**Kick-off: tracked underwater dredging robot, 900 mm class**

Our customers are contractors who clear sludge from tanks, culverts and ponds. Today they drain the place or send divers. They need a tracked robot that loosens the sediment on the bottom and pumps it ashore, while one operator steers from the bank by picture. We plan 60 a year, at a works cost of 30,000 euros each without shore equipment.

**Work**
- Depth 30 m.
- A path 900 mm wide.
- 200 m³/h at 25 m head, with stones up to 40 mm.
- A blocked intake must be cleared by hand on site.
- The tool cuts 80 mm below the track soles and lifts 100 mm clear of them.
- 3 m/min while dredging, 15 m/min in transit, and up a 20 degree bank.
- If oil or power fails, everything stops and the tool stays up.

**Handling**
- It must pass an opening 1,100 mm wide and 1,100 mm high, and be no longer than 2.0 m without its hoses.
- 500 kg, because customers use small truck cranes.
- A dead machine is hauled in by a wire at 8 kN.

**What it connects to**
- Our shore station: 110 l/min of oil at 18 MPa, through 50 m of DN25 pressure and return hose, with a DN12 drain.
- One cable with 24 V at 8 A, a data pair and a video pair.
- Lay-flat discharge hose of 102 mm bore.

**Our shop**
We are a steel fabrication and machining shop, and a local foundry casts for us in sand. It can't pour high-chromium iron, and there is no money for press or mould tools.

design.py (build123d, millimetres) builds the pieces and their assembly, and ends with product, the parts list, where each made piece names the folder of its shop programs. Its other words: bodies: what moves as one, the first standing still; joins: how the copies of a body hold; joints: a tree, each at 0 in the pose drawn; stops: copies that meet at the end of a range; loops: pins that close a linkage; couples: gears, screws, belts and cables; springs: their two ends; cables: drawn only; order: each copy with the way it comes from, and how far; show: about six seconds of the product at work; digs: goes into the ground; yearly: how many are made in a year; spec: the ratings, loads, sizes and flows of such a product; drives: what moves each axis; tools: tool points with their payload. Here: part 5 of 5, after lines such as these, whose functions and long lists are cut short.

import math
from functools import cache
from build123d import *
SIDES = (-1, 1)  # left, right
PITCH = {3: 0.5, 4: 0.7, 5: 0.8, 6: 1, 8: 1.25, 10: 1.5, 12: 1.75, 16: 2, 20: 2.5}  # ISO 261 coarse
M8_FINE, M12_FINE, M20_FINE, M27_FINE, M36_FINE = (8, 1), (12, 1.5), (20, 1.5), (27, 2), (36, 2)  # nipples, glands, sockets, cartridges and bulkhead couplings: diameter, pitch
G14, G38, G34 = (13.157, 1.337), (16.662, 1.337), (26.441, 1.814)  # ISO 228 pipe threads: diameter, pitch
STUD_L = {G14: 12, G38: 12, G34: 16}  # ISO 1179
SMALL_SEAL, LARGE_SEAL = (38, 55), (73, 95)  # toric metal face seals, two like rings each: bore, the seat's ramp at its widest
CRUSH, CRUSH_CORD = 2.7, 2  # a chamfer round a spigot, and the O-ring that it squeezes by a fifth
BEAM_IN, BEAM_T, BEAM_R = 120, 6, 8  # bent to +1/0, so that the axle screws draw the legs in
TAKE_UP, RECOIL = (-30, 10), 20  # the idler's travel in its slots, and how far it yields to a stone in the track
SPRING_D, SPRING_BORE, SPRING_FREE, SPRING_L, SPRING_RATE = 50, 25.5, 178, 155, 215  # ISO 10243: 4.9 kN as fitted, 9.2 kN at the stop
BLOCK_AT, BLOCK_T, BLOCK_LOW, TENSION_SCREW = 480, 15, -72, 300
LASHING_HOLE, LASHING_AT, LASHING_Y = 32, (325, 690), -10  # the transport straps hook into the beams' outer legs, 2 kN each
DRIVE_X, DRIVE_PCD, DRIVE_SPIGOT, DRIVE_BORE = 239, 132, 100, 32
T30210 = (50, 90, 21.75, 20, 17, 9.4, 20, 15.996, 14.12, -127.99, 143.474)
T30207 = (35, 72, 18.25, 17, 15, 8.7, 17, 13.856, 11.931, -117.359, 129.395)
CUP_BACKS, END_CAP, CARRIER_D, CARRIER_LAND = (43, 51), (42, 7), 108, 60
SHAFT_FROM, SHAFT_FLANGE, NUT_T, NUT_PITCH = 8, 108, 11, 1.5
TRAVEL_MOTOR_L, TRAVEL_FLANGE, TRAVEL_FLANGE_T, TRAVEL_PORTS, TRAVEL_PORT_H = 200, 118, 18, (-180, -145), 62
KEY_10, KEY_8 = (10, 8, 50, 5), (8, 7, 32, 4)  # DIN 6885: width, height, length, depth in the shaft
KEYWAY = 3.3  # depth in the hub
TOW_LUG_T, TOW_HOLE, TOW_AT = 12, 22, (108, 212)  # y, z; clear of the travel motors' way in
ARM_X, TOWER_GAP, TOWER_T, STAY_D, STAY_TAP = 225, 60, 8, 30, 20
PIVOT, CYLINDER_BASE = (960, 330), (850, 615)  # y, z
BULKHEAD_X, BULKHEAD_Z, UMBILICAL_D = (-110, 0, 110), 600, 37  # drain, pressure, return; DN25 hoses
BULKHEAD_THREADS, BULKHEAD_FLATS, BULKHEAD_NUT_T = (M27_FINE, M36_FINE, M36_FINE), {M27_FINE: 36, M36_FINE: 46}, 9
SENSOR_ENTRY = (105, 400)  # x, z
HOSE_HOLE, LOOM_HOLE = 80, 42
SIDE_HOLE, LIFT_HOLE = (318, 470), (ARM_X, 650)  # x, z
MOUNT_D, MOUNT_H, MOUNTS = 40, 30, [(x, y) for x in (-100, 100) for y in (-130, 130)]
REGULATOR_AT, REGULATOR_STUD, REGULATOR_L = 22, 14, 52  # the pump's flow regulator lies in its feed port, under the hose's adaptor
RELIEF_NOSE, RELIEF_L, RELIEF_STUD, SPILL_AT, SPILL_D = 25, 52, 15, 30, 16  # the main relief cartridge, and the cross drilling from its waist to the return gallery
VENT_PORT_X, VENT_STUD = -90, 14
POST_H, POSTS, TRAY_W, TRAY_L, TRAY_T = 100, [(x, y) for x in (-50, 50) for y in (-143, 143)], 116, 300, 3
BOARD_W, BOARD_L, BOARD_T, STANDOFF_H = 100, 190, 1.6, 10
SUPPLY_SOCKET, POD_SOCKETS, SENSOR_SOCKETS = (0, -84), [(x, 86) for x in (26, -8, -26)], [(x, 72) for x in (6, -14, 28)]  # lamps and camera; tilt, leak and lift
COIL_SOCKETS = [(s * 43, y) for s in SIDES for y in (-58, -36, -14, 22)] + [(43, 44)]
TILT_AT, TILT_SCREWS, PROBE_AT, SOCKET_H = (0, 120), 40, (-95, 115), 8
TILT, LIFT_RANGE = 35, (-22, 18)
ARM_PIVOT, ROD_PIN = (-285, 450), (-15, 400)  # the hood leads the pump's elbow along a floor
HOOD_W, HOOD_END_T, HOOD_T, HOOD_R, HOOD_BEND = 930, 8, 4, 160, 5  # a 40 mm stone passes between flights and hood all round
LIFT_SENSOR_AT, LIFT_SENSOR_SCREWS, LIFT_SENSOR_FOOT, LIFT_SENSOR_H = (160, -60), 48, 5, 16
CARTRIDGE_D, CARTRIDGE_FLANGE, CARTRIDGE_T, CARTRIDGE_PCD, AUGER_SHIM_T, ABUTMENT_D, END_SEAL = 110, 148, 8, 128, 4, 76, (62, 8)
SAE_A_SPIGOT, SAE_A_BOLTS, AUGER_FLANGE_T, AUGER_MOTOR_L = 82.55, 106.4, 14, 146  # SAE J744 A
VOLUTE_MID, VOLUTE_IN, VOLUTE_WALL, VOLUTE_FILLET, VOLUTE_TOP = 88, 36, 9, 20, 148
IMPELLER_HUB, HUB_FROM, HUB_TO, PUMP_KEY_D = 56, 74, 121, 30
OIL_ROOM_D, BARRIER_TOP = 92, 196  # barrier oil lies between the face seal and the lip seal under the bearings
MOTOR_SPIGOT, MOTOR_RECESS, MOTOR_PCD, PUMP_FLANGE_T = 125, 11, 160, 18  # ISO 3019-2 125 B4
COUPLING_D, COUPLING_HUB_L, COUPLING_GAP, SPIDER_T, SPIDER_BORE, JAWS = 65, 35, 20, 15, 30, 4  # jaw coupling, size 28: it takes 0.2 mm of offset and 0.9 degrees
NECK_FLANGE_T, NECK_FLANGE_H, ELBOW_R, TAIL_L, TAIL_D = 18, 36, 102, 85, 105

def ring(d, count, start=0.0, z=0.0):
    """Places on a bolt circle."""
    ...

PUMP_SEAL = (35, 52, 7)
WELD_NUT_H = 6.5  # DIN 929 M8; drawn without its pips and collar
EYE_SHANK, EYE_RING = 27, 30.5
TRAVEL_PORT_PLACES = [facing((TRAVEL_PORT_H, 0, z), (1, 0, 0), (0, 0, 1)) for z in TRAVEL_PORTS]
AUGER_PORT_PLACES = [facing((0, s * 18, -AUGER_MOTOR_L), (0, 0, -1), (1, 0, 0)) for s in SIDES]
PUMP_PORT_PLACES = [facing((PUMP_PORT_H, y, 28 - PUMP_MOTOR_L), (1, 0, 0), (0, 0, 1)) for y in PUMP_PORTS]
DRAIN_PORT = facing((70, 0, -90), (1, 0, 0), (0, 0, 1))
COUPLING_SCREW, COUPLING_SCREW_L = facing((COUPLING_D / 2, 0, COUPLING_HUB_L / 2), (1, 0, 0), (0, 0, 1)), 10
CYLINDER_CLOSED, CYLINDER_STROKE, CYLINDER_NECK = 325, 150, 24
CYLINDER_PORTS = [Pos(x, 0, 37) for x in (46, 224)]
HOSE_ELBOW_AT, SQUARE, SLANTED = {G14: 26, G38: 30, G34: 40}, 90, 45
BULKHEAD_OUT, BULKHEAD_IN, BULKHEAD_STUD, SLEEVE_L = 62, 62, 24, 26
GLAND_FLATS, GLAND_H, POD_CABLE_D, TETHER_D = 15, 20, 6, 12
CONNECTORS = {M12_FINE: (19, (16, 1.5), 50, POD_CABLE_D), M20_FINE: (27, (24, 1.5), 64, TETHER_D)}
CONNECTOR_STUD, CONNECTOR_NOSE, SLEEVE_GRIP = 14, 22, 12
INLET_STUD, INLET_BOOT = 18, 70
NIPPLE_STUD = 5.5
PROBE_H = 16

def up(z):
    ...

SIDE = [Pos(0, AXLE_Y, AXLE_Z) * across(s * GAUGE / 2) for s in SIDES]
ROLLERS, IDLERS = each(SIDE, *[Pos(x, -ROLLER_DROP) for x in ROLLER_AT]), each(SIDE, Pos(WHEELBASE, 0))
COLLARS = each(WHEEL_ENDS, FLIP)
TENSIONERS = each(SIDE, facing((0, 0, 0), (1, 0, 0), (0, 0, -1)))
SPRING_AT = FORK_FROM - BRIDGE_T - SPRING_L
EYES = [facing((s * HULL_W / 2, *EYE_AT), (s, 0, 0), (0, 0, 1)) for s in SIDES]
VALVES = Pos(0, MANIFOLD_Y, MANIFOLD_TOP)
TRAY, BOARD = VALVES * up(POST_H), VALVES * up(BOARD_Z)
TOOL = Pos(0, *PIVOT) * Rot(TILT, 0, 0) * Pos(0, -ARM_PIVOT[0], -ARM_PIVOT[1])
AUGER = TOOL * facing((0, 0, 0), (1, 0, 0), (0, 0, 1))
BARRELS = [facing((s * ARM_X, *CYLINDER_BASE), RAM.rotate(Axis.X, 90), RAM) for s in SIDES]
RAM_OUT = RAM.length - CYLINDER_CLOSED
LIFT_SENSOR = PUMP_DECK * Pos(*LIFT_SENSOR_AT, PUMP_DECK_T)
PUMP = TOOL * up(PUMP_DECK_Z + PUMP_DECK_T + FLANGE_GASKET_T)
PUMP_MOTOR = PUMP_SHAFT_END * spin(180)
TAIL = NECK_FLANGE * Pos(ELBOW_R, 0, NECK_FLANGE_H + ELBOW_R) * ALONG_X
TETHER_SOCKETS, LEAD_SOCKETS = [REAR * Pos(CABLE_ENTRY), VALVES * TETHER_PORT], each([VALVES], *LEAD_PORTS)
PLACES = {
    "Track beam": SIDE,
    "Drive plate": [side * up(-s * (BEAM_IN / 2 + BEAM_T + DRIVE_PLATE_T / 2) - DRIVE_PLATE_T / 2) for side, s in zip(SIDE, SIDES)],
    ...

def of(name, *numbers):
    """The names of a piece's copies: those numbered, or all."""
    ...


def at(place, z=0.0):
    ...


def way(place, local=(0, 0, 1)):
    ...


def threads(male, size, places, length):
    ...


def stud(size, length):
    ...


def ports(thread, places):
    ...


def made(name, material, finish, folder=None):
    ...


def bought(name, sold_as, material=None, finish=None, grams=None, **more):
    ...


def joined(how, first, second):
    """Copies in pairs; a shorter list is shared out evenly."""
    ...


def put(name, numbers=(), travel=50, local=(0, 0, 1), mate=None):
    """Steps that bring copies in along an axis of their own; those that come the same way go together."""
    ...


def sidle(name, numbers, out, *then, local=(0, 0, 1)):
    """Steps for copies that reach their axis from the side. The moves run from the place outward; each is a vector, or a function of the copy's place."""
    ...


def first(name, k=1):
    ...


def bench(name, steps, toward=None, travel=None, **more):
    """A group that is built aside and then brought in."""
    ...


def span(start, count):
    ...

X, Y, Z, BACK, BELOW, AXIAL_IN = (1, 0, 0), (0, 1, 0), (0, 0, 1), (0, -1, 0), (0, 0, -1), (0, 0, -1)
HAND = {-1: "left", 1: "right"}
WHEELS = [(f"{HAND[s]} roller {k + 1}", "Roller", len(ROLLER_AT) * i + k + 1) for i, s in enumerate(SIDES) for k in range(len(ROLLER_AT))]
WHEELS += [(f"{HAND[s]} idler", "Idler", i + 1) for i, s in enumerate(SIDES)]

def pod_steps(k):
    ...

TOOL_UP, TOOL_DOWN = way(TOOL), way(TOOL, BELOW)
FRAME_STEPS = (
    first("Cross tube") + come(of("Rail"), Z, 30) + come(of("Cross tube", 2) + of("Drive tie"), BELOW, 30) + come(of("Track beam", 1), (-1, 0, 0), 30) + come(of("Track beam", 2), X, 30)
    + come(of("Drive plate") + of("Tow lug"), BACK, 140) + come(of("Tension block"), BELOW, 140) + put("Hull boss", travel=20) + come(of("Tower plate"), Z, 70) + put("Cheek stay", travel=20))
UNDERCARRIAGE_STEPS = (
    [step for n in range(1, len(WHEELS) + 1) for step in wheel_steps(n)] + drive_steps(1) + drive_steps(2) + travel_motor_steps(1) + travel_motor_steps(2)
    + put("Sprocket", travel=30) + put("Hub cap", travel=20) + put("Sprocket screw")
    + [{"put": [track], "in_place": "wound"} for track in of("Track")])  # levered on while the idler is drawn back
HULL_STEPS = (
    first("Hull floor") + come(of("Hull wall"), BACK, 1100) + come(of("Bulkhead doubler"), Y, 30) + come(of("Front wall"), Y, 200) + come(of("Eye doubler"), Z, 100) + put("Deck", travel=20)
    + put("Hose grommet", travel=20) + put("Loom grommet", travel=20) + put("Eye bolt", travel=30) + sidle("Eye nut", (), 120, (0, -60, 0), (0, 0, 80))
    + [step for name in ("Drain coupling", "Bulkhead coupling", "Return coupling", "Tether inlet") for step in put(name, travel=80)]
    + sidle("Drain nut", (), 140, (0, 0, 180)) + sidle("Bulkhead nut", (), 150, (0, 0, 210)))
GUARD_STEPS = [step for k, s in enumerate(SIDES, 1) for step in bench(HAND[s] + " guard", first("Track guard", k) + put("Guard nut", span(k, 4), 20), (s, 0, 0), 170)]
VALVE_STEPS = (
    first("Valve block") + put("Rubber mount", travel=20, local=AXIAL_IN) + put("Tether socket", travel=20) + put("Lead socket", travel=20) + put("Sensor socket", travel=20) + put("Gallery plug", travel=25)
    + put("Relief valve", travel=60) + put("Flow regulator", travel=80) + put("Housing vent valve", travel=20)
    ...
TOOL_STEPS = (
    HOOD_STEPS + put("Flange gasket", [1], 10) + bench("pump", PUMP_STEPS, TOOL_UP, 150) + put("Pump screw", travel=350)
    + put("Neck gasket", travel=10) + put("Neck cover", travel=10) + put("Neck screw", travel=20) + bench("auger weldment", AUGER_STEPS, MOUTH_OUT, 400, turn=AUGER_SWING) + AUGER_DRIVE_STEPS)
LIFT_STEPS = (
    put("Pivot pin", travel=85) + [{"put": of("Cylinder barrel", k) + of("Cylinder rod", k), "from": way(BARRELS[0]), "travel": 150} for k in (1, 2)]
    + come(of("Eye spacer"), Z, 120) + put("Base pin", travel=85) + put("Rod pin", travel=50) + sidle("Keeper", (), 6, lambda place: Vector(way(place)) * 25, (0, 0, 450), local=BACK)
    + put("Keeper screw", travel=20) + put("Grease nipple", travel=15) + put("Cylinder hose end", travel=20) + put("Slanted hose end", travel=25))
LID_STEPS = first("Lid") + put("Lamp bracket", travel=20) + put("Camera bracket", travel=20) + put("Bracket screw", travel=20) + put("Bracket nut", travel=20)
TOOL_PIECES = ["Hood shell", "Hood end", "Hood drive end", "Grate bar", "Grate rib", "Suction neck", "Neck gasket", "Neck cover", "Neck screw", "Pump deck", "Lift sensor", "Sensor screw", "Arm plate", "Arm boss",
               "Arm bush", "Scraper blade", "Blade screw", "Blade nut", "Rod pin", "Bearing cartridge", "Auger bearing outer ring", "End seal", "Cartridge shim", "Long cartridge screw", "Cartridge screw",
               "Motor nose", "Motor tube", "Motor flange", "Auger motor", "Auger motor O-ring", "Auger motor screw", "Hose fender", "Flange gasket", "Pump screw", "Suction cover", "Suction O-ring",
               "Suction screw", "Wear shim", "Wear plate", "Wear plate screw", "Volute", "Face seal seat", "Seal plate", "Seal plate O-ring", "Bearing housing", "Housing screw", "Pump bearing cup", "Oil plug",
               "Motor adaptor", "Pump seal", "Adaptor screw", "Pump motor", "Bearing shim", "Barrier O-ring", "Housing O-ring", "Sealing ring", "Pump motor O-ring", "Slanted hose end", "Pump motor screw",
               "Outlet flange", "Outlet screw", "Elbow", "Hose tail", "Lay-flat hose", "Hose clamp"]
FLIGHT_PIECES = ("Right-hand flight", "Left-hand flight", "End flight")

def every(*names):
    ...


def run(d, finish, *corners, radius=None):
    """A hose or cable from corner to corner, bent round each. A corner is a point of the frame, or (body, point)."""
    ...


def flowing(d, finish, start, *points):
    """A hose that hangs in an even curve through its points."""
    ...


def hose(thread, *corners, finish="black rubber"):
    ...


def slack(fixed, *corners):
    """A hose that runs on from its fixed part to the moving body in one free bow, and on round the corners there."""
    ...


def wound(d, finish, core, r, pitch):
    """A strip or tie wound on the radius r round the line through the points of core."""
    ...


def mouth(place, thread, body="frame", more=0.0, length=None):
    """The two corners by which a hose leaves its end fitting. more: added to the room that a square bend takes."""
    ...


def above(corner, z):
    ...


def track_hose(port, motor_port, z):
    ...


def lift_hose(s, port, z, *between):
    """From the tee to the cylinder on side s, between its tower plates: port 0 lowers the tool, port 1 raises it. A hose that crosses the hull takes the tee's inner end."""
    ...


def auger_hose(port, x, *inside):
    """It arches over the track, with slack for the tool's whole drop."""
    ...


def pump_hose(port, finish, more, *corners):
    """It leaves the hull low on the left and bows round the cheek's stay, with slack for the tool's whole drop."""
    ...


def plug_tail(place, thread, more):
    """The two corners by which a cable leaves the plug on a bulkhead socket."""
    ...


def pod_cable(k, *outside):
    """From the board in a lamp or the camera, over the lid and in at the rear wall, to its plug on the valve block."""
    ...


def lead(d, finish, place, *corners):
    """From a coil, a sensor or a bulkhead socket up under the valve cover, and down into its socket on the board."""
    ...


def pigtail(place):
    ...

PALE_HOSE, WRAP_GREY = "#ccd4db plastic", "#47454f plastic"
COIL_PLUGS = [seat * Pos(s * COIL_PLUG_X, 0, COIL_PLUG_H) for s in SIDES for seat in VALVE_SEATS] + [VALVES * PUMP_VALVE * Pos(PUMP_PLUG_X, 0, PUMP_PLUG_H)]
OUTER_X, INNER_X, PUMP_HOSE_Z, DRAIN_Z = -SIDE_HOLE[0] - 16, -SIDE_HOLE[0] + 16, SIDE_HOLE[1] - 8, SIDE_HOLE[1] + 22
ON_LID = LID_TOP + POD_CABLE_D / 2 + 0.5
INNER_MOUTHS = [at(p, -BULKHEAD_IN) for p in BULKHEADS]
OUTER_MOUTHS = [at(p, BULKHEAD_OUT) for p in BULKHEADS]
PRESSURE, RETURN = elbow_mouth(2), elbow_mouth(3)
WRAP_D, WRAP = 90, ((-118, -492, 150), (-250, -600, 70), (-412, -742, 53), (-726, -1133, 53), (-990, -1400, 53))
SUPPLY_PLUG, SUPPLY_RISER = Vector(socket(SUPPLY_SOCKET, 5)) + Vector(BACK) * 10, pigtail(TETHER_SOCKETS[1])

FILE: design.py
CABLES = [
    # The umbilical: drain, pressure, return, the tether cable and a strain wire, gathered in a spiral wrap
    flowing(UMBILICAL_D, PALE_HOSE, BACK, OUTER_MOUTHS[0], (-80, -265, 586), (-25, -351, 522), (1, -410, 417), (-35, -455, 280), (-125, -515, 150)),
    flowing(UMBILICAL_D, PALE_HOSE, BACK, OUTER_MOUTHS[1], (8, -253, 566), (14, -333, 460), (-25, -379, 354), (-101, -444, 253), (-152, -489, 155)),
    flowing(UMBILICAL_D, PALE_HOSE, BACK, OUTER_MOUTHS[2], (114, -260, 556), (119, -336, 421), (91, -376, 318), (5, -445, 208), (-105, -490, 130)),
    run(TETHER_D, "black rubber", *plug_tail(TETHER_SOCKETS[0], M20_FINE, 35), (179, -262, 470), (164, -320, 386), (116, -385, 273), (25, -460, 160), (-108, -515, 112), radius=5 * TETHER_D),
    flowing(8, "blackened steel", BACK, (0, TOW_AT[0] - 26, TOW_AT[1]), (-5, -120, 190), (-70, -340, 145), (-137, -480, 122)),
    flowing(WRAP_D, WRAP_GREY, (-0.6, -0.5, -0.5), *WRAP), wound(8, WRAP_GREY, WRAP, WRAP_D / 2, 45),
    wound(5, "white plastic", ((115, -273, 542), (115, -279, 535)), UMBILICAL_D / 2 + POD_CABLE_D + 7, 6),  # ties the lamp cable's slack to the return hose
    hose(G34, PRESSURE, above(PRESSURE, BULKHEAD_Z), (BULKHEAD_X[1], 10, BULKHEAD_Z), INNER_MOUTHS[1]),
    hose(G34, RETURN, above(RETURN, BULKHEAD_Z), (BULKHEAD_X[2], 440, BULKHEAD_Z), INNER_MOUTHS[2]),
    run(TETHER_D, "black rubber", at(TETHER_SOCKETS[0], -INLET_BOOT), at(TETHER_SOCKETS[0], -130), (150, 40, 420), *plug_tail(TETHER_SOCKETS[1], M20_FINE, 50)[::-1]),
    run(6, "grey plastic", *SUPPLY_RISER, (*SUPPLY_RISER[1][:2], SUPPLY_PLUG.Z), SUPPLY_PLUG + Vector(BACK) * 32, SUPPLY_PLUG),
    # Oil to the travel motors, cylinders, auger and pump
    track_hose(0, 1, 520), track_hose(1, 0, 520), track_hose(2, 2, 645), track_hose(3, 3, 560),
    lift_hose(-1, 1, 664), lift_hose(-1, 0, 635, (-60, 420)), lift_hose(1, 1, 655, (60, 420)), lift_hose(1, 0, 664),
    auger_hose(0, SIDE_HOLE[0] - 12, (200, 440, 570), (SIDE_HOLE[0] - 12, 560, 500)), auger_hose(1, SIDE_HOLE[0] + 12, (SIDE_HOLE[0] + 12, 480, 520)),
    pump_hose(0, PALE_HOSE, -52, (OUTER_X, 676, PUMP_HOSE_Z), (OUTER_X, 990, PUMP_HOSE_Z), (OUTER_X, 990, PUMP_HOSE_Z + 121)),
    pump_hose(1, "black rubber", 30, (INNER_X, 640, PUMP_HOSE_Z), (INNER_X, 940, PUMP_HOSE_Z), (INNER_X - 18, 942, PUMP_HOSE_Z + 122)),
    slack(hose(G14, INNER_MOUTHS[0], (BULKHEAD_X[0], 30, BULKHEAD_Z), (-SIDE_HOLE[0], 200, DRAIN_Z), (-SIDE_HOLE[0], 780, DRAIN_Z), (-275, 840, DRAIN_Z), (-275, 1020, DRAIN_Z), (-285, 1030, DRAIN_Z + 90)),
          *mouth(PUMP_MOTOR * DRAIN_PORT, G14, "tool", -65)[::-1]),
    # Lamps, camera, coils and sensors
    pod_cable(0, (205, 520, ON_LID), (193, 380, ON_LID), (240, 255, ON_LID), (290, 255, ON_LID + 7), (290, 330, ON_LID + 20), (215, 320, ON_LID + 14), (200, 190, ON_LID), (192, 130, ON_LID),
              (206, -20, ON_LID), (165, -125, ON_LID)),
    pod_cable(1, (300, 175, 745), (350, 150, 735), (350, -20, 720), (280, -125, 720), (200, -150, 590), (137, -266, 550), (165, -345, 470), (125, -372, 428), (85, -335, 460),
              (91, -276, 539), (55, -185, 560), (80, -150, 632), (150, -150, 625)),
    pod_cable(2, (-150, 560, ON_LID), (-110, 665, ON_LID), (120, 665, ON_LID), (180, 520, ON_LID), (178, 130, ON_LID), (140, 40, ON_LID), (140, -125, ON_LID)),
    run(POD_CABLE_D, "black rubber", *plug_tail(LEAD_SOCKETS[3], M12_FINE, 22), (SENSOR_ENTRY[0], 715, SENSOR_ENTRY[1]), (SENSOR_ENTRY[0], 850, SENSOR_ENTRY[1]), (150, PIVOT[0], PIVOT[1] - 20),
        *[("tool", at(LIFT_SENSOR * Pos(0, -y), LIFT_SENSOR_H / 2)) for y in (70, 15)]),
    *[lead(4, "black rubber", place, at(plug)) for plug, place in zip(COIL_PLUGS, COIL_SOCKETS)],
    *[lead(3, "grey plastic", place, *pigtail(bulkhead)) for bulkhead, place in zip(LEAD_SOCKETS, POD_SOCKETS + SENSOR_SOCKETS[2:])],
    lead(3, "grey plastic", SENSOR_SOCKETS[0], at(TRAY * Pos(*TILT_AT, TRAY_T + 14))), lead(3, "grey plastic", SENSOR_SOCKETS[1], at(VALVES * Pos(*PROBE_AT, PROBE_H))),
]

S235, S355, C45, ALLOY, WEAR, STAINLESS = "mild steel S235", "structural steel S355", "steel C45", "alloy steel 42CrMo4", "wear steel 450 HB", "stainless steel 316"
SHEET_304, ALUMINIUM, IRON, NBR = "stainless steel 304", "aluminium 6061-T6", "ductile iron", "rubber NBR"
YELLOW, DARK, GREY, PUMP_GREY, STEEL, ZINC = "#f5a800 paint", "#2b2c31 paint", "#85847f paint", "#625e62 paint", "stainless steel", "zinc steel"
M6, M8, M12, M16 = ((d, PITCH[d]) for d in (6, 8, 12, 16))
TRAVEL_MOTOR = "orbital hydraulic motor 315 cm3, 32 mm keyed shaft, with spring-applied brake 400 N m, counterbalance valve and high-pressure shaft seal, 16 MPa, 630 N m"
AUGER_MOTOR_NAME = "orbital hydraulic motor 200 cm3, SAE A flange, ISO 14 splined shaft, end ports, with cross-port relief valves and high-pressure shaft seal, 16 MPa, 370 N m"
PUMP_MOTOR_NAME = "axial piston hydraulic motor 45 cm3, ISO 3019-2 125 B4 flange, 30 mm keyed shaft, 16 MPa, 110 N m"
CYLINDER = "hydraulic cylinder 40/25 x 150, bronze-bushed eye ends for 20 mm pins, 210 bar"
AUGER_BEARING, WHEEL_BEARING = "spherical roller bearing 22209, 45 x 85 x 23", "deep groove ball bearing 6204-C3, 20 x 47 x 14"
SPOOL_VALVE = "proportional directional valve 4/3, A and B to T at rest, ISO 4401-03, {} l/min, with port O-rings, coils 24 V 30 W".format
JAW_COUPLING = "flexible jaw coupling size 28, 160 N m, steel hubs bored 30 H7 with keyways, polyurethane spider 98 Shore A"
FACE_SEAL = "mechanical face seal 35 mm, rubber bellows, silicon carbide faces"

product = {
    "name": "Tracked underwater dredging robot",
    "yearly": 60,
    "pieces": {
        **made("Track beam", S355, DARK), **made("Drive plate", S355, DARK), **made("Tension block", S355, DARK), **made("Cross tube", S235, DARK), **made("Rail", S235, DARK),
        **made("Drive tie", S235, DARK), **made("Tow lug", S355, DARK), **made("Hull boss", S235, DARK), **made("Tower plate", S355, DARK), **made("Cheek stay", S235, DARK),
        **made("Roller", C45, DARK), **made("Roller axle", C45, ZINC), **made("Idler", IRON, DARK), **made("Idler axle", C45, ZINC), **made("Seal collar", C45, DARK),
        **made("Wheel spacer", S235, "steel"), **made("Seal carrier", C45, DARK), **made("Fork shoe", WEAR, DARK), **made("Shoe retainer", SHEET_304, STEEL),
        **made("Spring seat", SHEET_304, STEEL), **made("Stop sleeve", S235, DARK),
        **made("Fork leg", S355, DARK), **made("Fork bridge", S355, DARK), **made("Drive housing", S355, DARK), **made("Drive shaft", ALLOY, DARK), **made("Sprocket", WEAR, DARK), **made("Hub cap", S235, DARK),
        **made("Hull wall", S235, YELLOW), **made("Hull floor", S235, YELLOW), **made("Front wall", S235, YELLOW), **made("Bulkhead doubler", S235, YELLOW), **made("Deck", S235, YELLOW),
        **made("Eye doubler", S355, YELLOW), **made("Track guard", SHEET_304, STEEL), **made("Lid gasket", NBR, "black rubber"), **made("Lid", ALUMINIUM, "#aeaba1 paint"),
        **made("Valve block", ALUMINIUM, "aluminium"), **made("Valve cover", "aluminium A356", GREY), **made("Board tray", "aluminium 5052-H32", "aluminium"),
        **made("Control board", "FR4", "green plastic"), **made("LED board", "FR4", "black plastic"),
        **made("Lamp bracket", SHEET_304, STEEL), **made("Camera bracket", SHEET_304, STEEL), **made("Lamp body", ALUMINIUM, "#738588 paint"), **made("Camera body", ALUMINIUM, "#c4ccde paint"),
        **made("Window gasket", NBR, "black rubber"), **made("Bezel", SHEET_304, STEEL), **made("Lamp back plate", SHEET_304, STEEL),
        **made("Hood shell", S355, DARK), **made("Hood end", S355, DARK), **made("Hood drive end", S355, DARK), **made("Grate bar", S355, DARK), **made("Suction neck", S235, DARK),
        **made("Pump deck", S355, DARK), **made("Arm plate", S355, DARK), **made("Arm boss", S355, DARK), **made("Scraper blade", WEAR, DARK), **made("Neck cover", S355, DARK), **made("Neck gasket", NBR, "black rubber"),
        **made("Pivot pin", ALLOY, "nickel"), **made("Base pin", ALLOY, "nickel"), **made("Rod pin", ALLOY, "nickel"), **made("Keeper", SHEET_304, STEEL), **made("Eye spacer", STAINLESS, STEEL),
        **made("Auger tube", S235, DARK), **made("Idle stub", S355, DARK), **made("Drive stub", S355, DARK), **made("Right-hand flight", S355, DARK), **made("Left-hand flight", S355, DARK),
        **made("End flight", S355, DARK), **made("Drum ring", S355, DARK), **made("Auger drum", S355, DARK), **made("Motor nose", S355, DARK), **made("Motor tube", S235, DARK), **made("Motor flange", S355, DARK),
        **made("Sweep paddle", S355, DARK), **made("Bearing cartridge", S355, DARK), **made("Cartridge shim", SHEET_304, STEEL), **made("Hose fender", S355, DARK), **made("Wear shim", SHEET_304, STEEL),
        **made("Flange gasket", NBR, "black rubber"), **made("Suction cover", IRON, PUMP_GREY), **made("Wear plate", WEAR, PUMP_GREY), **made("Volute", IRON, PUMP_GREY), **made("Impeller", ALLOY, PUMP_GREY),
        **made("Impeller washer", SHEET_304, STEEL), **made("Pump shaft", ALLOY, "blackened steel"), **made("Seal plate", IRON, PUMP_GREY), **made("Bearing housing", IRON, PUMP_GREY),
        **made("Bearing shim", SHEET_304, STEEL), **made("Motor adaptor", IRON, PUMP_GREY), **made("Grate rib", S355, DARK), **made("Hose tail", S235, PUMP_GREY),

        **bought("Track", "rubber track 180 x 72 x 37 with steel cores", "rubber", "black rubber", 22000),
        **bought("Wheel bearing inner ring", WHEEL_BEARING, "steel", "steel", 36), **bought("Wheel bearing outer ring", WHEEL_BEARING, "steel", "steel", 70),
        **bought("Auger bearing inner ring", AUGER_BEARING, "steel", "steel", 170), **bought("Auger bearing outer ring", AUGER_BEARING, "steel", "steel", 410),
        **bought("Drive bearing cup", "taper roller bearing 30210, 50 x 90 x 21.75", "steel", "steel", 178), **bought("Drive bearing cone", "taper roller bearing 30210, 50 x 90 x 21.75", "steel", "steel", 362),
        **bought("Pump bearing cup", "taper roller bearing 30207, 35 x 72 x 18.25", "steel", "steel", 115), **bought("Pump bearing cone", "taper roller bearing 30207, 35 x 72 x 18.25", "steel", "steel", 215),
        **bought("Pump seal", "rotary shaft seal {} x {} x {}, pressure type 5 bar, nbr, stainless spring".format(*PUMP_SEAL), "rubber", "black rubber"),
        **{name: {"bought": "metal face seal {} x {}, 3 bar, one lapped ring of the pair with its NBR toric".format(*size), "material": "cast iron", "finish": "blackened steel"}
           for name, size in (("Wheel seal", SMALL_SEAL), ("Drive seal", LARGE_SEAL), ("Auger seal", LARGE_SEAL))},
        **bought("Recoil spring", f"die spring ISO 10243, {SPRING_D} x {SPRING_FREE} free, {SPRING_RATE} N/mm, powder-coated", "spring steel", "#a32a20 paint", 900),
        **{name: {"bought": "parallel key DIN6885 A {} x {} x {}, steel C45".format(*key), "material": "steel", "finish": "steel"}
           for name, key in (("Travel key", KEY_10), ("Pump key", KEY_8))},
        **bought("Shaft nut", "lock nut DIN981 KM10, M50 x 1.5, self-locking", "steel", "steel", threads=threads(False, (T30210[0], NUT_PITCH), [up(NUT_T)], NUT_T)),
        **bought("Travel motor", TRAVEL_MOTOR, "cast iron", GREY, 13000, threads=ports(G38, TRAVEL_PORT_PLACES) + threads(False, M12, ring(DRIVE_PCD, 4, 45), TRAVEL_FLANGE_T)),
        **bought("Travel motor shaft", TRAVEL_MOTOR, "steel", "steel", 750),
        **bought("Auger motor", AUGER_MOTOR_NAME, "cast iron", GREY, 6500, threads=ports(G38, AUGER_PORT_PLACES)), **bought("Auger motor shaft", AUGER_MOTOR_NAME, "steel", "steel", 420),
        **bought("Pump motor", PUMP_MOTOR_NAME, "cast iron", PUMP_GREY, 14000, threads=ports(G34, PUMP_PORT_PLACES) + ports(G14, [DRAIN_PORT])),
        **bought("Pump motor shaft", PUMP_MOTOR_NAME, "steel", "steel", 650),
        **bought("Coupling hub", JAW_COUPLING, "steel", "blackened steel", threads=threads(False, M6, [COUPLING_SCREW], (COUPLING_D - PUMP_KEY_D) / 2 - KEYWAY)),
        **bought("Coupling spider", JAW_COUPLING, "TPU", "#b3261e plastic"),
        **bought("Cylinder barrel", CYLINDER, "steel", DARK, 2309, threads=ports(G14, CYLINDER_PORTS)), **bought("Cylinder rod", CYLINDER, "steel", "chrome", 1469),
        **bought("Arm bush", "flanged sintered bush 25 x 32 x 20, flange 39 x 3.5", "sintered bronze", "bronze"),
        **bought("Face seal head", FACE_SEAL, "rubber", "black rubber", 120), **bought("Face seal seat", FACE_SEAL + ", seat", "ceramic", "dark grey plastic", 50),
        **bought("Outlet flange", "welding neck flange EN 1092-1 DN100 PN16", "steel", PUMP_GREY), **bought("Elbow", "welding elbow 90 degrees, short radius, 114.3 x 6", "steel", PUMP_GREY),
        **bought("Lay-flat hose", "lay-flat hose 102 mm, PVC, 6 bar", "rubber", "#b8d7fa plastic", 1700), **bought("Hose clamp", "heavy-duty bolt clamp 104-112 mm, stainless", STAINLESS, STEEL),
        **{name: {"bought": f"hydraulic hose end with swivel nut and adaptor G {size}", "material": "steel", "finish": ZINC, "threads": stud(thread, STUD_L[thread])}
           for name, size, thread in (("Small hose end", "1/4", G14), ("Hose end", "3/8", G38))},
        **{name: {"bought": f"hydraulic hose end {angle} degrees with swivel nut and adaptor G {size}", "material": "steel", "finish": ZINC, "threads": stud(thread, STUD_L[thread])}
           for name, angle, size, thread in (("Hose elbow", SQUARE, "3/4", G34), ("Slanted hose end", SLANTED, "3/4", G34), ("Square hose end", SQUARE, "3/8", G38),
                                             ("Cylinder hose end", SQUARE, "1/4", G14))},
        **bought("Hose tee", "hydraulic run tee G 3/8 with a straight and a 90 degree G 1/4 hose end", "steel", ZINC, threads=stud(G38, STUD_L[G38])),
        **{name: {"bought": f"hydraulic bulkhead quick coupling {kind}, M{size[0]} x {size[1]}, stainless", "material": STAINLESS, "finish": STEEL, "threads": stud(size, BULKHEAD_STUD)}
           for name, size, kind in (("Drain coupling", M27_FINE, "DN12, free flow, nipple on the wall"), ("Bulkhead coupling", M36_FINE, "DN25, nipple on the wall"),
                                    ("Return coupling", M36_FINE, "DN25, socket on the wall"))},
        **{name: {"bought": "bulkhead lock nut M{} x {}, stainless".format(*size), "material": STAINLESS, "finish": STEEL, "threads": threads(False, size, [up(BULKHEAD_NUT_T)], BULKHEAD_NUT_T)}
           for name, size in (("Drain nut", M27_FINE), ("Bulkhead nut", M36_FINE))},
        **bought("Tether inlet", "wet-mate panel connector M36 x 2, 6 poles 10 A, 30 bar on both sides, moulded in polyurethane on its jumper cable", STAINLESS, STEEL, 280,
                 threads=stud(M36_FINE, INLET_STUD) + threads(True, CONNECTORS[M20_FINE][1], [up(CONNECTOR_NOSE)], SLEEVE_GRIP + 3)),
        **bought("Gallery plug", "screw plug DIN908 G 3/4 with seal", "steel", ZINC, threads=stud(G34, STUD_L[G34])),
        **{name: {"bought": "screw plug DIN908 G 1/4 with seal", "material": "steel", "finish": ZINC, "threads": stud(G14, STUD_L[G14])} for name in ("Oil plug", "Drive oil plug")},
        **{name: {"bought": f"wet-mate bulkhead connector M{size[0]} x {size[1]}, {poles}, 30 bar, with O-ring and leads", "material": STAINLESS, "finish": STEEL,
                  "threads": stud(size, CONNECTOR_STUD) + threads(True, CONNECTORS[size][1], [up(CONNECTOR_NOSE)], SLEEVE_GRIP + 3)}
           for name, size, poles in (("Tether socket", M20_FINE, "6 poles 10 A"), ("Lead socket", M12_FINE, "4 poles 5 A"), ("Sensor socket", M12_FINE, "3 poles 5 A"))},
        **{name: {"bought": f"wet-mate cable plug, {poles} poles, with locking sleeve", "material": "acetal (POM)", "finish": "black plastic", "threads": threads(False, CONNECTORS[size][1], [Location()], SLEEVE_GRIP)}
           for name, size, poles in (("Tether plug", M20_FINE, 6), ("Lead plug", M12_FINE, 4), ("Sensor plug", M12_FINE, 3))},
        **bought("Grease nipple", "grease nipple M8 x 1, DIN 71412 A, stainless", STAINLESS, STEEL, threads=stud(M8_FINE, NIPPLE_STUD)),
        **bought("Cable gland", "cable gland M12 x 1.5, IP68 10 bar, stainless", STAINLESS, STEEL, threads=stud(M12_FINE, 9)),
        **bought("Loom grommet", f"rubber grommet for a {LOOM_HOLE} mm hole, 3 mm panel", "rubber", "black rubber"), **bought("Hose grommet", "rubber grommet for an 80 mm hole, 3 mm panel", "rubber", "black rubber"),
        **bought("Rubber mount", "rubber buffer mount 40 x 30 M8, two studs", "rubber", "black rubber", 85, threads=stud(M8, 16) + threads(True, M8, [up(MOUNT_H + 12)], 12)),
        **{name: {"bought": SPOOL_VALVE(flow), "material": "cast iron", "finish": "dark grey paint", "grams": 2000} for name, flow in (("Track valve", 8), ("Lift valve", 1), ("Solenoid valve", 30))},
        **bought("Pump valve", "proportional directional valve 4/2, A and B to T at rest, ISO 4401-05, 100 l/min, with port O-rings, coil 24 V 36 W", "cast iron", "dark grey paint", 4400),
        **bought("Counterbalance valve", "twin counterbalance and relief valve, set to 21 and 8 MPa, sandwich plate ISO 4401-03, with port O-rings", "steel", ZINC, 1800),
        **bought("Pressure compensator", "two-way pressure compensator 0.8 MPa with shuttle, sandwich plate ISO 4401-03, with port O-rings", "steel", ZINC, 1100),
        **bought("Relief valve", "pilot-operated relief valve cartridge M27 x 2, 150 l/min, set to 16 MPa, with seals and sealed cap", STAINLESS, STEEL, threads=stud(M27_FINE, RELIEF_STUD)),
        **bought("Flow regulator", "pressure-compensated flow regulator, screw-in insert G 3/4, set to 85 l/min", "steel", "steel", threads=stud(G34, REGULATOR_STUD)),
        **bought("Housing vent valve", "subsea housing relief valve G 3/4, opens at 0.5 bar, 110 l/min at 2 bar, with seal", STAINLESS, STEEL, threads=stud(G34, VENT_STUD)),
        **bought("Lift sensor", "inclinometer 5 V, analogue, potted, IP68 10 bar", "PA6", "black plastic", 60),
        **bought("Leak probe", "water leak probe M6, 5 V", "PA6", "white plastic", 8, threads=stud(M6, 8)), **bought("Tilt sensor", "two-axis tilt sensor 5 V, analogue", "PA6", "black plastic", 20),
        **bought("Camera module", "wide-angle board camera, 9 to 30 V, 2 W, video on a twisted pair", "FR4", "black plastic", 25),
        **bought("Window", "toughened glass disc 68 x 8", "glass", "clear"),
        **{name: {"bought": f"hexagon standoff M{d} x {length}, male-female, stainless", "material": STAINLESS, "finish": STEEL, "threads": stud((d, PITCH[d]), male) + threads(False, (d, PITCH[d]), [up(length)], 2 * d + 1)}
           for name, d, length, male in (("Tray post", 6, POST_H, 10), ("Board standoff", 3, STANDOFF_H, 6))},
        **bought("Cover O-ring", "O-ring 355 x 3, NBR", "rubber", "black rubber"), **bought("Suction O-ring", "O-ring 237 x 3, NBR", "rubber", "black rubber"),
        **bought("Seal plate O-ring", "O-ring 115 x 3, NBR", "rubber", "black rubber"),
        **{name: {"bought": f"O-ring {d} x {CRUSH_CORD}, NBR", "material": "rubber", "finish": "black rubber"}
           for name, d in (("Travel motor O-ring", DRIVE_SPIGOT), ("Auger motor O-ring", int(SAE_A_SPIGOT)), ("Barrier O-ring", OIL_ROOM_D), ("Housing O-ring", T30207[1]),
                           ("Pump motor O-ring", MOTOR_SPIGOT))},
        **{name: {"bought": "sealing end cap VK {} x {}, NBR on steel".format(*size), "material": "rubber", "finish": "black rubber"} for name, size in (("End cap", END_CAP), ("End seal", END_SEAL))},
        **bought("Sealing ring", "flat sealing ring DIN 7603 8 x 12 x 1, copper, for M8", "copper", "copper"),
        **bought("Guard nut", "hexagon weld nut DIN929 M8, stainless", SHEET_304, STEEL, threads=threads(False, M8, [up(WELD_NUT_H)], WELD_NUT_H)),
        **bought("Eye bolt", "eye bolt DIN580 M16, 700 kg, stainless A2", STAINLESS, STEEL, threads=stud(M16, EYE_SHANK)), **bought("Eye nut", "ISO4032 M16 with thread lock", STAINLESS, STEEL),
        **bought("Lid screw", "ISO4762 M8x16 A4", finish="blackened steel"), **bought("Impeller screw", "ISO4017 M12x30 A4 with locking patch", STAINLESS, STEEL),
        **{name: {"bought": f"ISO4762 {size} 12.9", "material": "steel", "finish": "blackened steel"} for name, size in (("Valve screw", "M5x90"), ("Pump valve screw", "M6x40"))},

        **{name: {"bought": size + " A4 with thread lock", "material": STAINLESS, "finish": STEEL} for size, names in {
            "ISO4017 M8x12": ("Keeper screw", "Neck screw"), "ISO4017 M8x16": ("Cartridge screw", "Guard screw"), "ISO4017 M8x20": ("Long cartridge screw",), "ISO4017 M12x20": ("Hull screw",),
            "ISO4017 M12x30": ("Axle screw",), "ISO4017 M12x35": ("Sprocket screw",), "ISO4017 M12x40": ("Idler screw",), "ISO4762 M5x16": ("Sensor screw",),
            "ISO4762 M8x25": ("Suction screw", "Adaptor screw"), "ISO4762 M10x35": ("Housing screw",), "ISO4762 M12x30": ("Auger motor screw",), "ISO4762 M12x35": ("Pump motor screw",),
            "ISO4762 M12x70": ("Travel motor screw",), "ISO4762 M16x35": ("Pump screw",), "ISO10642 M8x25": ("Wear plate screw",), f"ISO4026 M6x{COUPLING_SCREW_L}": ("Coupling screw",),
        }.items() for name in names},
        **{name: {"bought": size + " A4" * ("x" in size), "material": STAINLESS, "finish": STEEL} for size, names in {
            "ISO7089 M12": ("Axle washer", "Hull washer"), "ISO4017 M10x25": ("Blade screw",), "ISO4017 M16x40": ("Outlet screw",), f"ISO4017 M20x{TENSION_SCREW}": ("Tension screw",),
            "ISO4762 M3x6": ("Board screw", "Pod board screw"), "ISO4762 M4x12": ("Bezel screw", "Back plate screw"), "ISO4762 M6x16": ("Bracket screw",), "ISO4762 M6x25": ("Cover screw",),
            "ISO7380 M6x12": ("Tray screw", "Pod screw"), "ISO4032 M20": ("Tension nut",), "ISO4035 M20": ("Tension lock nut",),
            "ISO7040 M6": ("Bracket nut",), "ISO7040 M8": ("Mount nut",), "ISO7040 M10": ("Blade nut",), "ISO7040 M20": ("Spring nut",),
        }.items() for name in names},
    },
    "bodies": {
        "frame": of("Cross tube"),
        **{HAND[s] + " sprocket": [c for name in ("Sprocket", "Hub cap", "Drive shaft", "Seal carrier", "Shaft nut", "End cap", "Travel motor shaft", "Travel key") for c in of(name, k)]
           + of("Sprocket screw", *span(k, 6)) + of("Drive bearing cone", *span(k, 2)) + of("Drive seal", k + 2) for k, s in enumerate(SIDES, 1)},
        **{name: of(kind, k) + of("Wheel bearing outer ring", *span(n, 2)) + of("Wheel seal", *span(n, 2)) for n, (name, kind, k) in enumerate(WHEELS, 1)},
        **{HAND[s] + " fork": of("Fork bridge", k) + of("Stop sleeve", k) + of("Idler axle", k) + [c for name in ("Fork leg", "Fork shoe", "Shoe retainer", "Idler screw") for c in of(name, *span(k, 2))]
           + [c for name in ("Seal collar", "Wheel spacer", "Wheel bearing inner ring") for c in of(name, *span(len(ROLLERS) + k, 2))]
           + of("Wheel seal", *span(len(WHEELS) + len(ROLLERS) + k, 2)) for k, s in enumerate(SIDES, 1)},
        "tool": every(*TOOL_PIECES) + of("Keeper", 5, 6) + of("Keeper screw", *span(3, 4)) + of("Grease nipple", 5, 6) + of("Auger seal", 1, 2) + of("Square hose end", 7, 8) + of("Small hose end"),
        **{HAND[s] + " barrel": of("Cylinder barrel", k) + of("Cylinder hose end", *span(k, 2)) for k, s in enumerate(SIDES, 1)},
        **{HAND[s] + " rod": of("Cylinder rod", k) for k, s in enumerate(SIDES, 1)},
        "auger": every("Auger tube", "Idle stub", "Drive stub", "Drum ring", "Auger drum", *FLIGHT_PIECES, "Sweep paddle", "Auger bearing inner ring", "Auger motor shaft")
        + of("Seal carrier", 3, 4) + of("Auger seal", 3, 4),
        "impeller": every("Impeller", "Impeller washer", "Impeller screw", "Pump shaft", "Pump key", "Face seal head", "Pump bearing cone", "Coupling hub", "Coupling spider", "Coupling screw", "Pump motor shaft"),
    },
    "joins": [
        *[join for first_, second in (
            (of("Cross tube") * 2, of("Track beam")), (of("Cross tube") * 2, of("Rail")), (of("Drive plate"), of("Track beam")), (of("Tension block"), of("Track beam")), (of("Hull boss"), of("Rail")),
            (of("Tower plate"), of("Cross tube", 2)), (of("Cheek stay"), of("Tower plate", 2, 4)), (of("Fork leg"), of("Fork bridge")), (of("Stop sleeve"), of("Fork bridge")),
            (every("Drive plate", "Rail", "Tow lug"), of("Drive tie")),
            (every("Hull floor", "Front wall", "Deck"), of("Hull wall")), (every("Hull floor", "Deck"), of("Front wall")),
            (every("Hull wall", "Deck"), of("Bulkhead doubler")), *[(of("Eye doubler"), of(sheet)) for sheet in ("Hull wall", "Deck", "Front wall")], (of("Guard nut"), of("Track guard")),
            (every("Hood end", "Hood drive end", "Grate bar", "Grate rib", "Suction neck", "Arm plate"), of("Hood shell")), (of("Suction neck") + of("Arm plate", 1, 3), of("Pump deck")), (of("Arm plate"), of("Arm boss")),
            (every("Idle stub", "Drive stub", "Right-hand flight", "Left-hand flight", "Sweep paddle"), of("Auger tube")), (every("Drive stub", "Auger drum"), of("Drum ring")),
            (of("Grate rib"), of("Grate bar")), (of("End flight"), of("Auger drum")), (every("Motor nose", "Motor flange"), of("Motor tube")),
            *[(of(name)[:-1], of(name)[1:]) for name in FLIGHT_PIECES], (every("Outlet flange", "Hose tail"), of("Elbow"))) for join in joined("weld", first_, second)],
        *[join for first_, second in (
            (of("Wheel bearing outer ring"), every("Roller", "Idler")), (of("Wheel seal")[:len(COLLARS)], every("Roller", "Idler")), (of("Wheel seal")[len(COLLARS):], of("Seal collar")),
            (of("Seal collar"), every("Roller axle", "Idler axle")), (of("End cap"), of("Drive shaft")), (of("Seal carrier"), every("Drive shaft", "Idle stub", "Drive stub")),
            (of("Drive bearing cup"), of("Drive housing")), (of("Drive bearing cone"), of("Drive shaft")), (of("Drive seal"), of("Drive housing") + of("Seal carrier", 1, 2)), (of("Arm bush"), of("Arm boss")),
            (of("Auger bearing inner ring"), every("Idle stub", "Drive stub")), (of("Auger bearing outer ring"), every("Bearing cartridge", "Motor nose")),
            (of("Auger seal"), every("Bearing cartridge", "Motor nose") + of("Seal carrier", 3, 4)),
            (of("End seal"), of("Bearing cartridge")), (of("Pump bearing cup"), of("Bearing housing")), (every("Pump bearing cone", "Face seal head"), of("Pump shaft")),
            (of("Face seal seat"), of("Seal plate")), (of("Pump seal"), every("Motor adaptor", "Bearing housing")), (of("Lay-flat hose"), of("Hose tail"))) for join in joined("press", first_, second)],
        ["Hose clamp-1", "Lay-flat hose-1", "clamp"],
    ],
    "joints": [  # the lamps' and camera's tilt and the idlers' take-up are set with a spanner, and aren't listed
        *[{"name": HAND[s] + " track", "type": "hinge", "on": "frame", "moves": HAND[s] + " sprocket", "at": at(side), "axis": [-1, 0, 0]} for side, s in zip(SIDE, SIDES)],
        *[{"name": HAND[s] + " recoil", "type": "slide", "on": "frame", "moves": HAND[s] + " fork", "at": at(idler), "axis": [0, 1, 0], "range": [-RECOIL, 0]} for idler, s in zip(IDLERS, SIDES)],
        *[{"name": name, "type": "hinge", "on": name.replace("idler", "fork") if kind == "Idler" else "frame", "moves": name, "at": at(PLACES[kind][k - 1]), "axis": [-1, 0, 0]} for name, kind, k in WHEELS],
        # The cylinders' strokes end the lift's travel, at -23.2 and 18.7 degrees, a little beyond its range
        {"name": "lift", "type": "hinge", "on": "frame", "moves": "tool", "at": [0, *PIVOT], "axis": [1, 0, 0], "range": list(LIFT_RANGE)},
        *[{"name": HAND[s] + " barrel", "type": "hinge", "on": "frame", "moves": HAND[s] + " barrel", "at": at(barrel), "axis": [1, 0, 0]} for barrel, s in zip(BARRELS, SIDES)],
        *[{"name": HAND[s] + " ram", "type": "slide", "on": HAND[s] + " barrel", "moves": HAND[s] + " rod", "at": at(barrel), "axis": way(barrel, X),
           "range": [-round(RAM_OUT, 1), round(CYLINDER_STROKE - RAM_OUT, 1)]} for barrel, s in zip(BARRELS, SIDES)],
        {"name": "auger", "type": "hinge", "on": "tool", "moves": "auger", "at": at(AUGER), "axis": [-1, 0, 0]},
        {"name": "impeller", "type": "hinge", "on": "tool", "moves": "impeller", "at": at(PUMP, VOLUTE_MID), "axis": TOOL_UP},
    ],
    "stops": [{"joint": HAND[s] + " recoil", "at": end, "between": of(moving, k) + of(fixed, k)} for k, s in enumerate(SIDES, 1)
              for end, moving, fixed in ((0, "Fork bridge", "Tension screw"), (-RECOIL, "Stop sleeve", "Spring seat"))],
    "springs": [{"copy": f"Recoil spring-{k}", "from": ["frame", at(place, SPRING_AT)], "to": [HAND[s] + " fork", at(place, SPRING_AT + SPRING_L)]} for k, (place, s) in enumerate(zip(TENSIONERS, SIDES), 1)],
    "loops": [{"between": [HAND[s] + " rod", "tool"], "at": at(TOOL * Pos(s * ARM_X, *ROD_PIN)), "axis": [1, 0, 0]} for s in SIDES],
    "couples": [
        *[{"follows": name, "drive": name.split()[0] + " track", "between": [f"{kind}-{k}", f"Sprocket-{1 + name.startswith('right')}"], "belt": f"Track-{1 + name.startswith('right')}"} for name, kind, k in WHEELS],
    ],
    "drives": [  # the lift's brake is its counterbalance valve, whose poppets don't leak
        *[{"joint": HAND[s] + " track", "by": of("Travel motor", k) + of("Travel motor shaft", k), "rated": 500, "peak": 630, "speed": 104, "brake": True} for k, s in enumerate(SIDES, 1)],
        {"joint": "lift", "by": ["Cylinder barrel-1", "Cylinder rod-1"], "rated": 4000, "peak": 4500, "speed": 8, "brake": True},  # both cylinders together, of which one is named
        {"joint": "auger", "by": ["Auger motor-1", "Auger motor shaft-1"], "rated": 300, "peak": 370, "speed": 600},
        {"joint": "impeller", "by": ["Pump motor-1", "Pump motor shaft-1"], "rated": 100, "peak": 110, "speed": 10800},
    ],
    "tools": [{"on": "Hood shell-1", "at": at(AUGER), "payload_kg": 40}],
    "digs": every("Scraper blade", "Hood shell", "Hood end", "Hood drive end", *FLIGHT_PIECES, "Sweep paddle", "Auger tube", "Auger drum", "Drum ring", "Motor flange", "Hose fender"),
    # Supply rails. Oil: 18 MPa, 110 l/min from the shore station by the DN25 pressure hose, back by the DN25 return hose; the pump motor's case drains by the third hose.
    #   Hoses and couplings lose 1.6 MPa. The relief valve between the block's galleries spills what isn't used, so that no motor gets more than 16 MPa, running or stalled.
    #   The pump's valve and regulator take 1.4 of that, which leaves 14.6 MPa and 100 N m. A leak under the valve cover leaves by the vent valve, at 0.3 MPa even with the whole flow.
    #   24 V, 8 A: from the shore cabinet's electronic 8 A breaker, by the tether cable and two wet-mate plugs to J1 of the control board; Q11 blocks a reversed supply.
    #   The cabinet makes up the cable's drop. Each coil has a 2.5 A fuse, each lamp and the camera a resettable one of 0.5 A. 5 V, 0.1 A: from U1, behind 0.5 A; the lift sensor's lead has 0.1 A.
    # Each travel motor 6 l/min (1.2 while it dredges) and the auger motor 21 (12 while the lift moves): a size 03 valve on a pressure compensator each. Oil to a travel motor lifts its brake.
    #   Both lift cylinders 3.5 l/min at the full opening of their size 03 valve; they share their hoses by tees. Pump motor 85 l/min: the size 05 valve, and a flow regulator that holds it to 1800 rpm when it draws air.
    # Eight coils of 1.25 A, four at a time, and the pump's of 1.5 A: drivers Q1 to Q9, each with a shunt by which its current is held, sockets J2 to J10, one lead each.
    # Two lamps, 0.3 A each: driver Q10, sockets J11 and J12. Camera, 0.1 A: 24 V at J13, its video pair goes on up the tether.
    # Tilt sensor, leak probe and lift sensor, 5 V: analogue inputs at J14 to J16, each with a plug that fits no other socket; the two tilts' difference is the lift's angle. Commands come by the tether's RS-485 pair to U3.
    #   At the valve block the lift sensor's wet-mate plug has three poles, and does not enter the four-pole 24 V sockets of the lamps and the camera beside it.
    # The stop buttons are ashore: they cut the oil pump and the 24 V, every valve springs to rest with its pressure port shut, and the brakes close.
    # The umbilical and the lay-flat hose are 50 m long; only their first metres are drawn
    "cables": CABLES,
    "order": (
        FRAME_STEPS + UNDERCARRIAGE_STEPS + bench("hull", HULL_STEPS, BACK, 1200)
        + put("Hull washer", range(1, 9), 430) + put("Hull screw", range(1, 9), 450) + put("Hull washer", range(9, 13), 10) + put("Hull screw", range(9, 13), 30)
        + GUARD_STEPS + sidle("Guard screw", (), 30, lambda place: (-math.copysign(100, place.position.X), -60, 0), (0, 0, 330))
        + bench("valve housing", VALVE_STEPS, Z, 460) + put("Mount nut", travel=20) + put("Lead plug", travel=20) + put("Sensor plug", travel=20) + put("Tether plug", travel=20)
        + bench("tool set", TOOL_STEPS, Y, 400) + LIFT_STEPS
        + bench("discharge hose", first("Lay-flat hose") + put("Hose clamp", travel=60, local=AXIAL_IN), (-1, 0, 0), 80)
        + put("Lid gasket", travel=20) + bench("lid", LID_STEPS, Z, 30) + put("Lid screw", travel=25) + pod_steps(1) + pod_steps(2) + pod_steps(3)),
    "show": [
        {"light": True, "seconds": 0.5},
        {"move": {"lift": 16}, "seconds": 1},
        {"move": {"lift": -6, "left track": 90, "right track": 90, "auger": 720, "impeller": 2160}, "seconds": 2.5, "steady": True},
        {"move": {"left track": 240, "right track": 240, "auger": 1620, "impeller": 5400}, "seconds": 1.5, "steady": True},
        {"move": {"lift": 6, "left track": 360, "right track": 120, "auger": 2340, "impeller": 7560}, "seconds": 1.5, "steady": True},
    ],
    "spec": {
        "grams": 500000,
        "volts": 24, "watts": 180, "depth_m": 30,  # the watts are the electric supply's; the oil brings 28 kW
        "loads": [*[{"joint": HAND[s] + " track", "newton_metres": 630} for s in SIDES], {"joint": "auger", "newton_metres": 370}, {"joint": "impeller", "newton_metres": 110}, {"in": "Volute-1", "bar": 2.5},
                  *[{"on": eye, "newtons": 3000, "way": [0, 0, 1], "at": at(place, EYE_RING)} for eye, place in zip(of("Eye bolt"), EYES)],
                  *[{"on": beam, "newtons": 2000, "way": [s, 0, -0.3], "at": at(side * Pos(x, LASHING_Y - LASHING_HOLE / 2), s * (BEAM_IN + BEAM_T) / 2)}
                    for beam, side, s in zip(of("Track beam"), SIDE, SIDES) for x in LASHING_AT],
                  {"on": "Tow lug-1", "newtons": 8000, "way": [0, -1, 0], "at": [0, *TOW_AT]}],
        "flows": [{"of": "water", "bar": 2.5, "in": at(TOOL, HOOD_R + 20), "out": at(TAIL, TAIL_L - 10), "bore": 40}],
    },
}
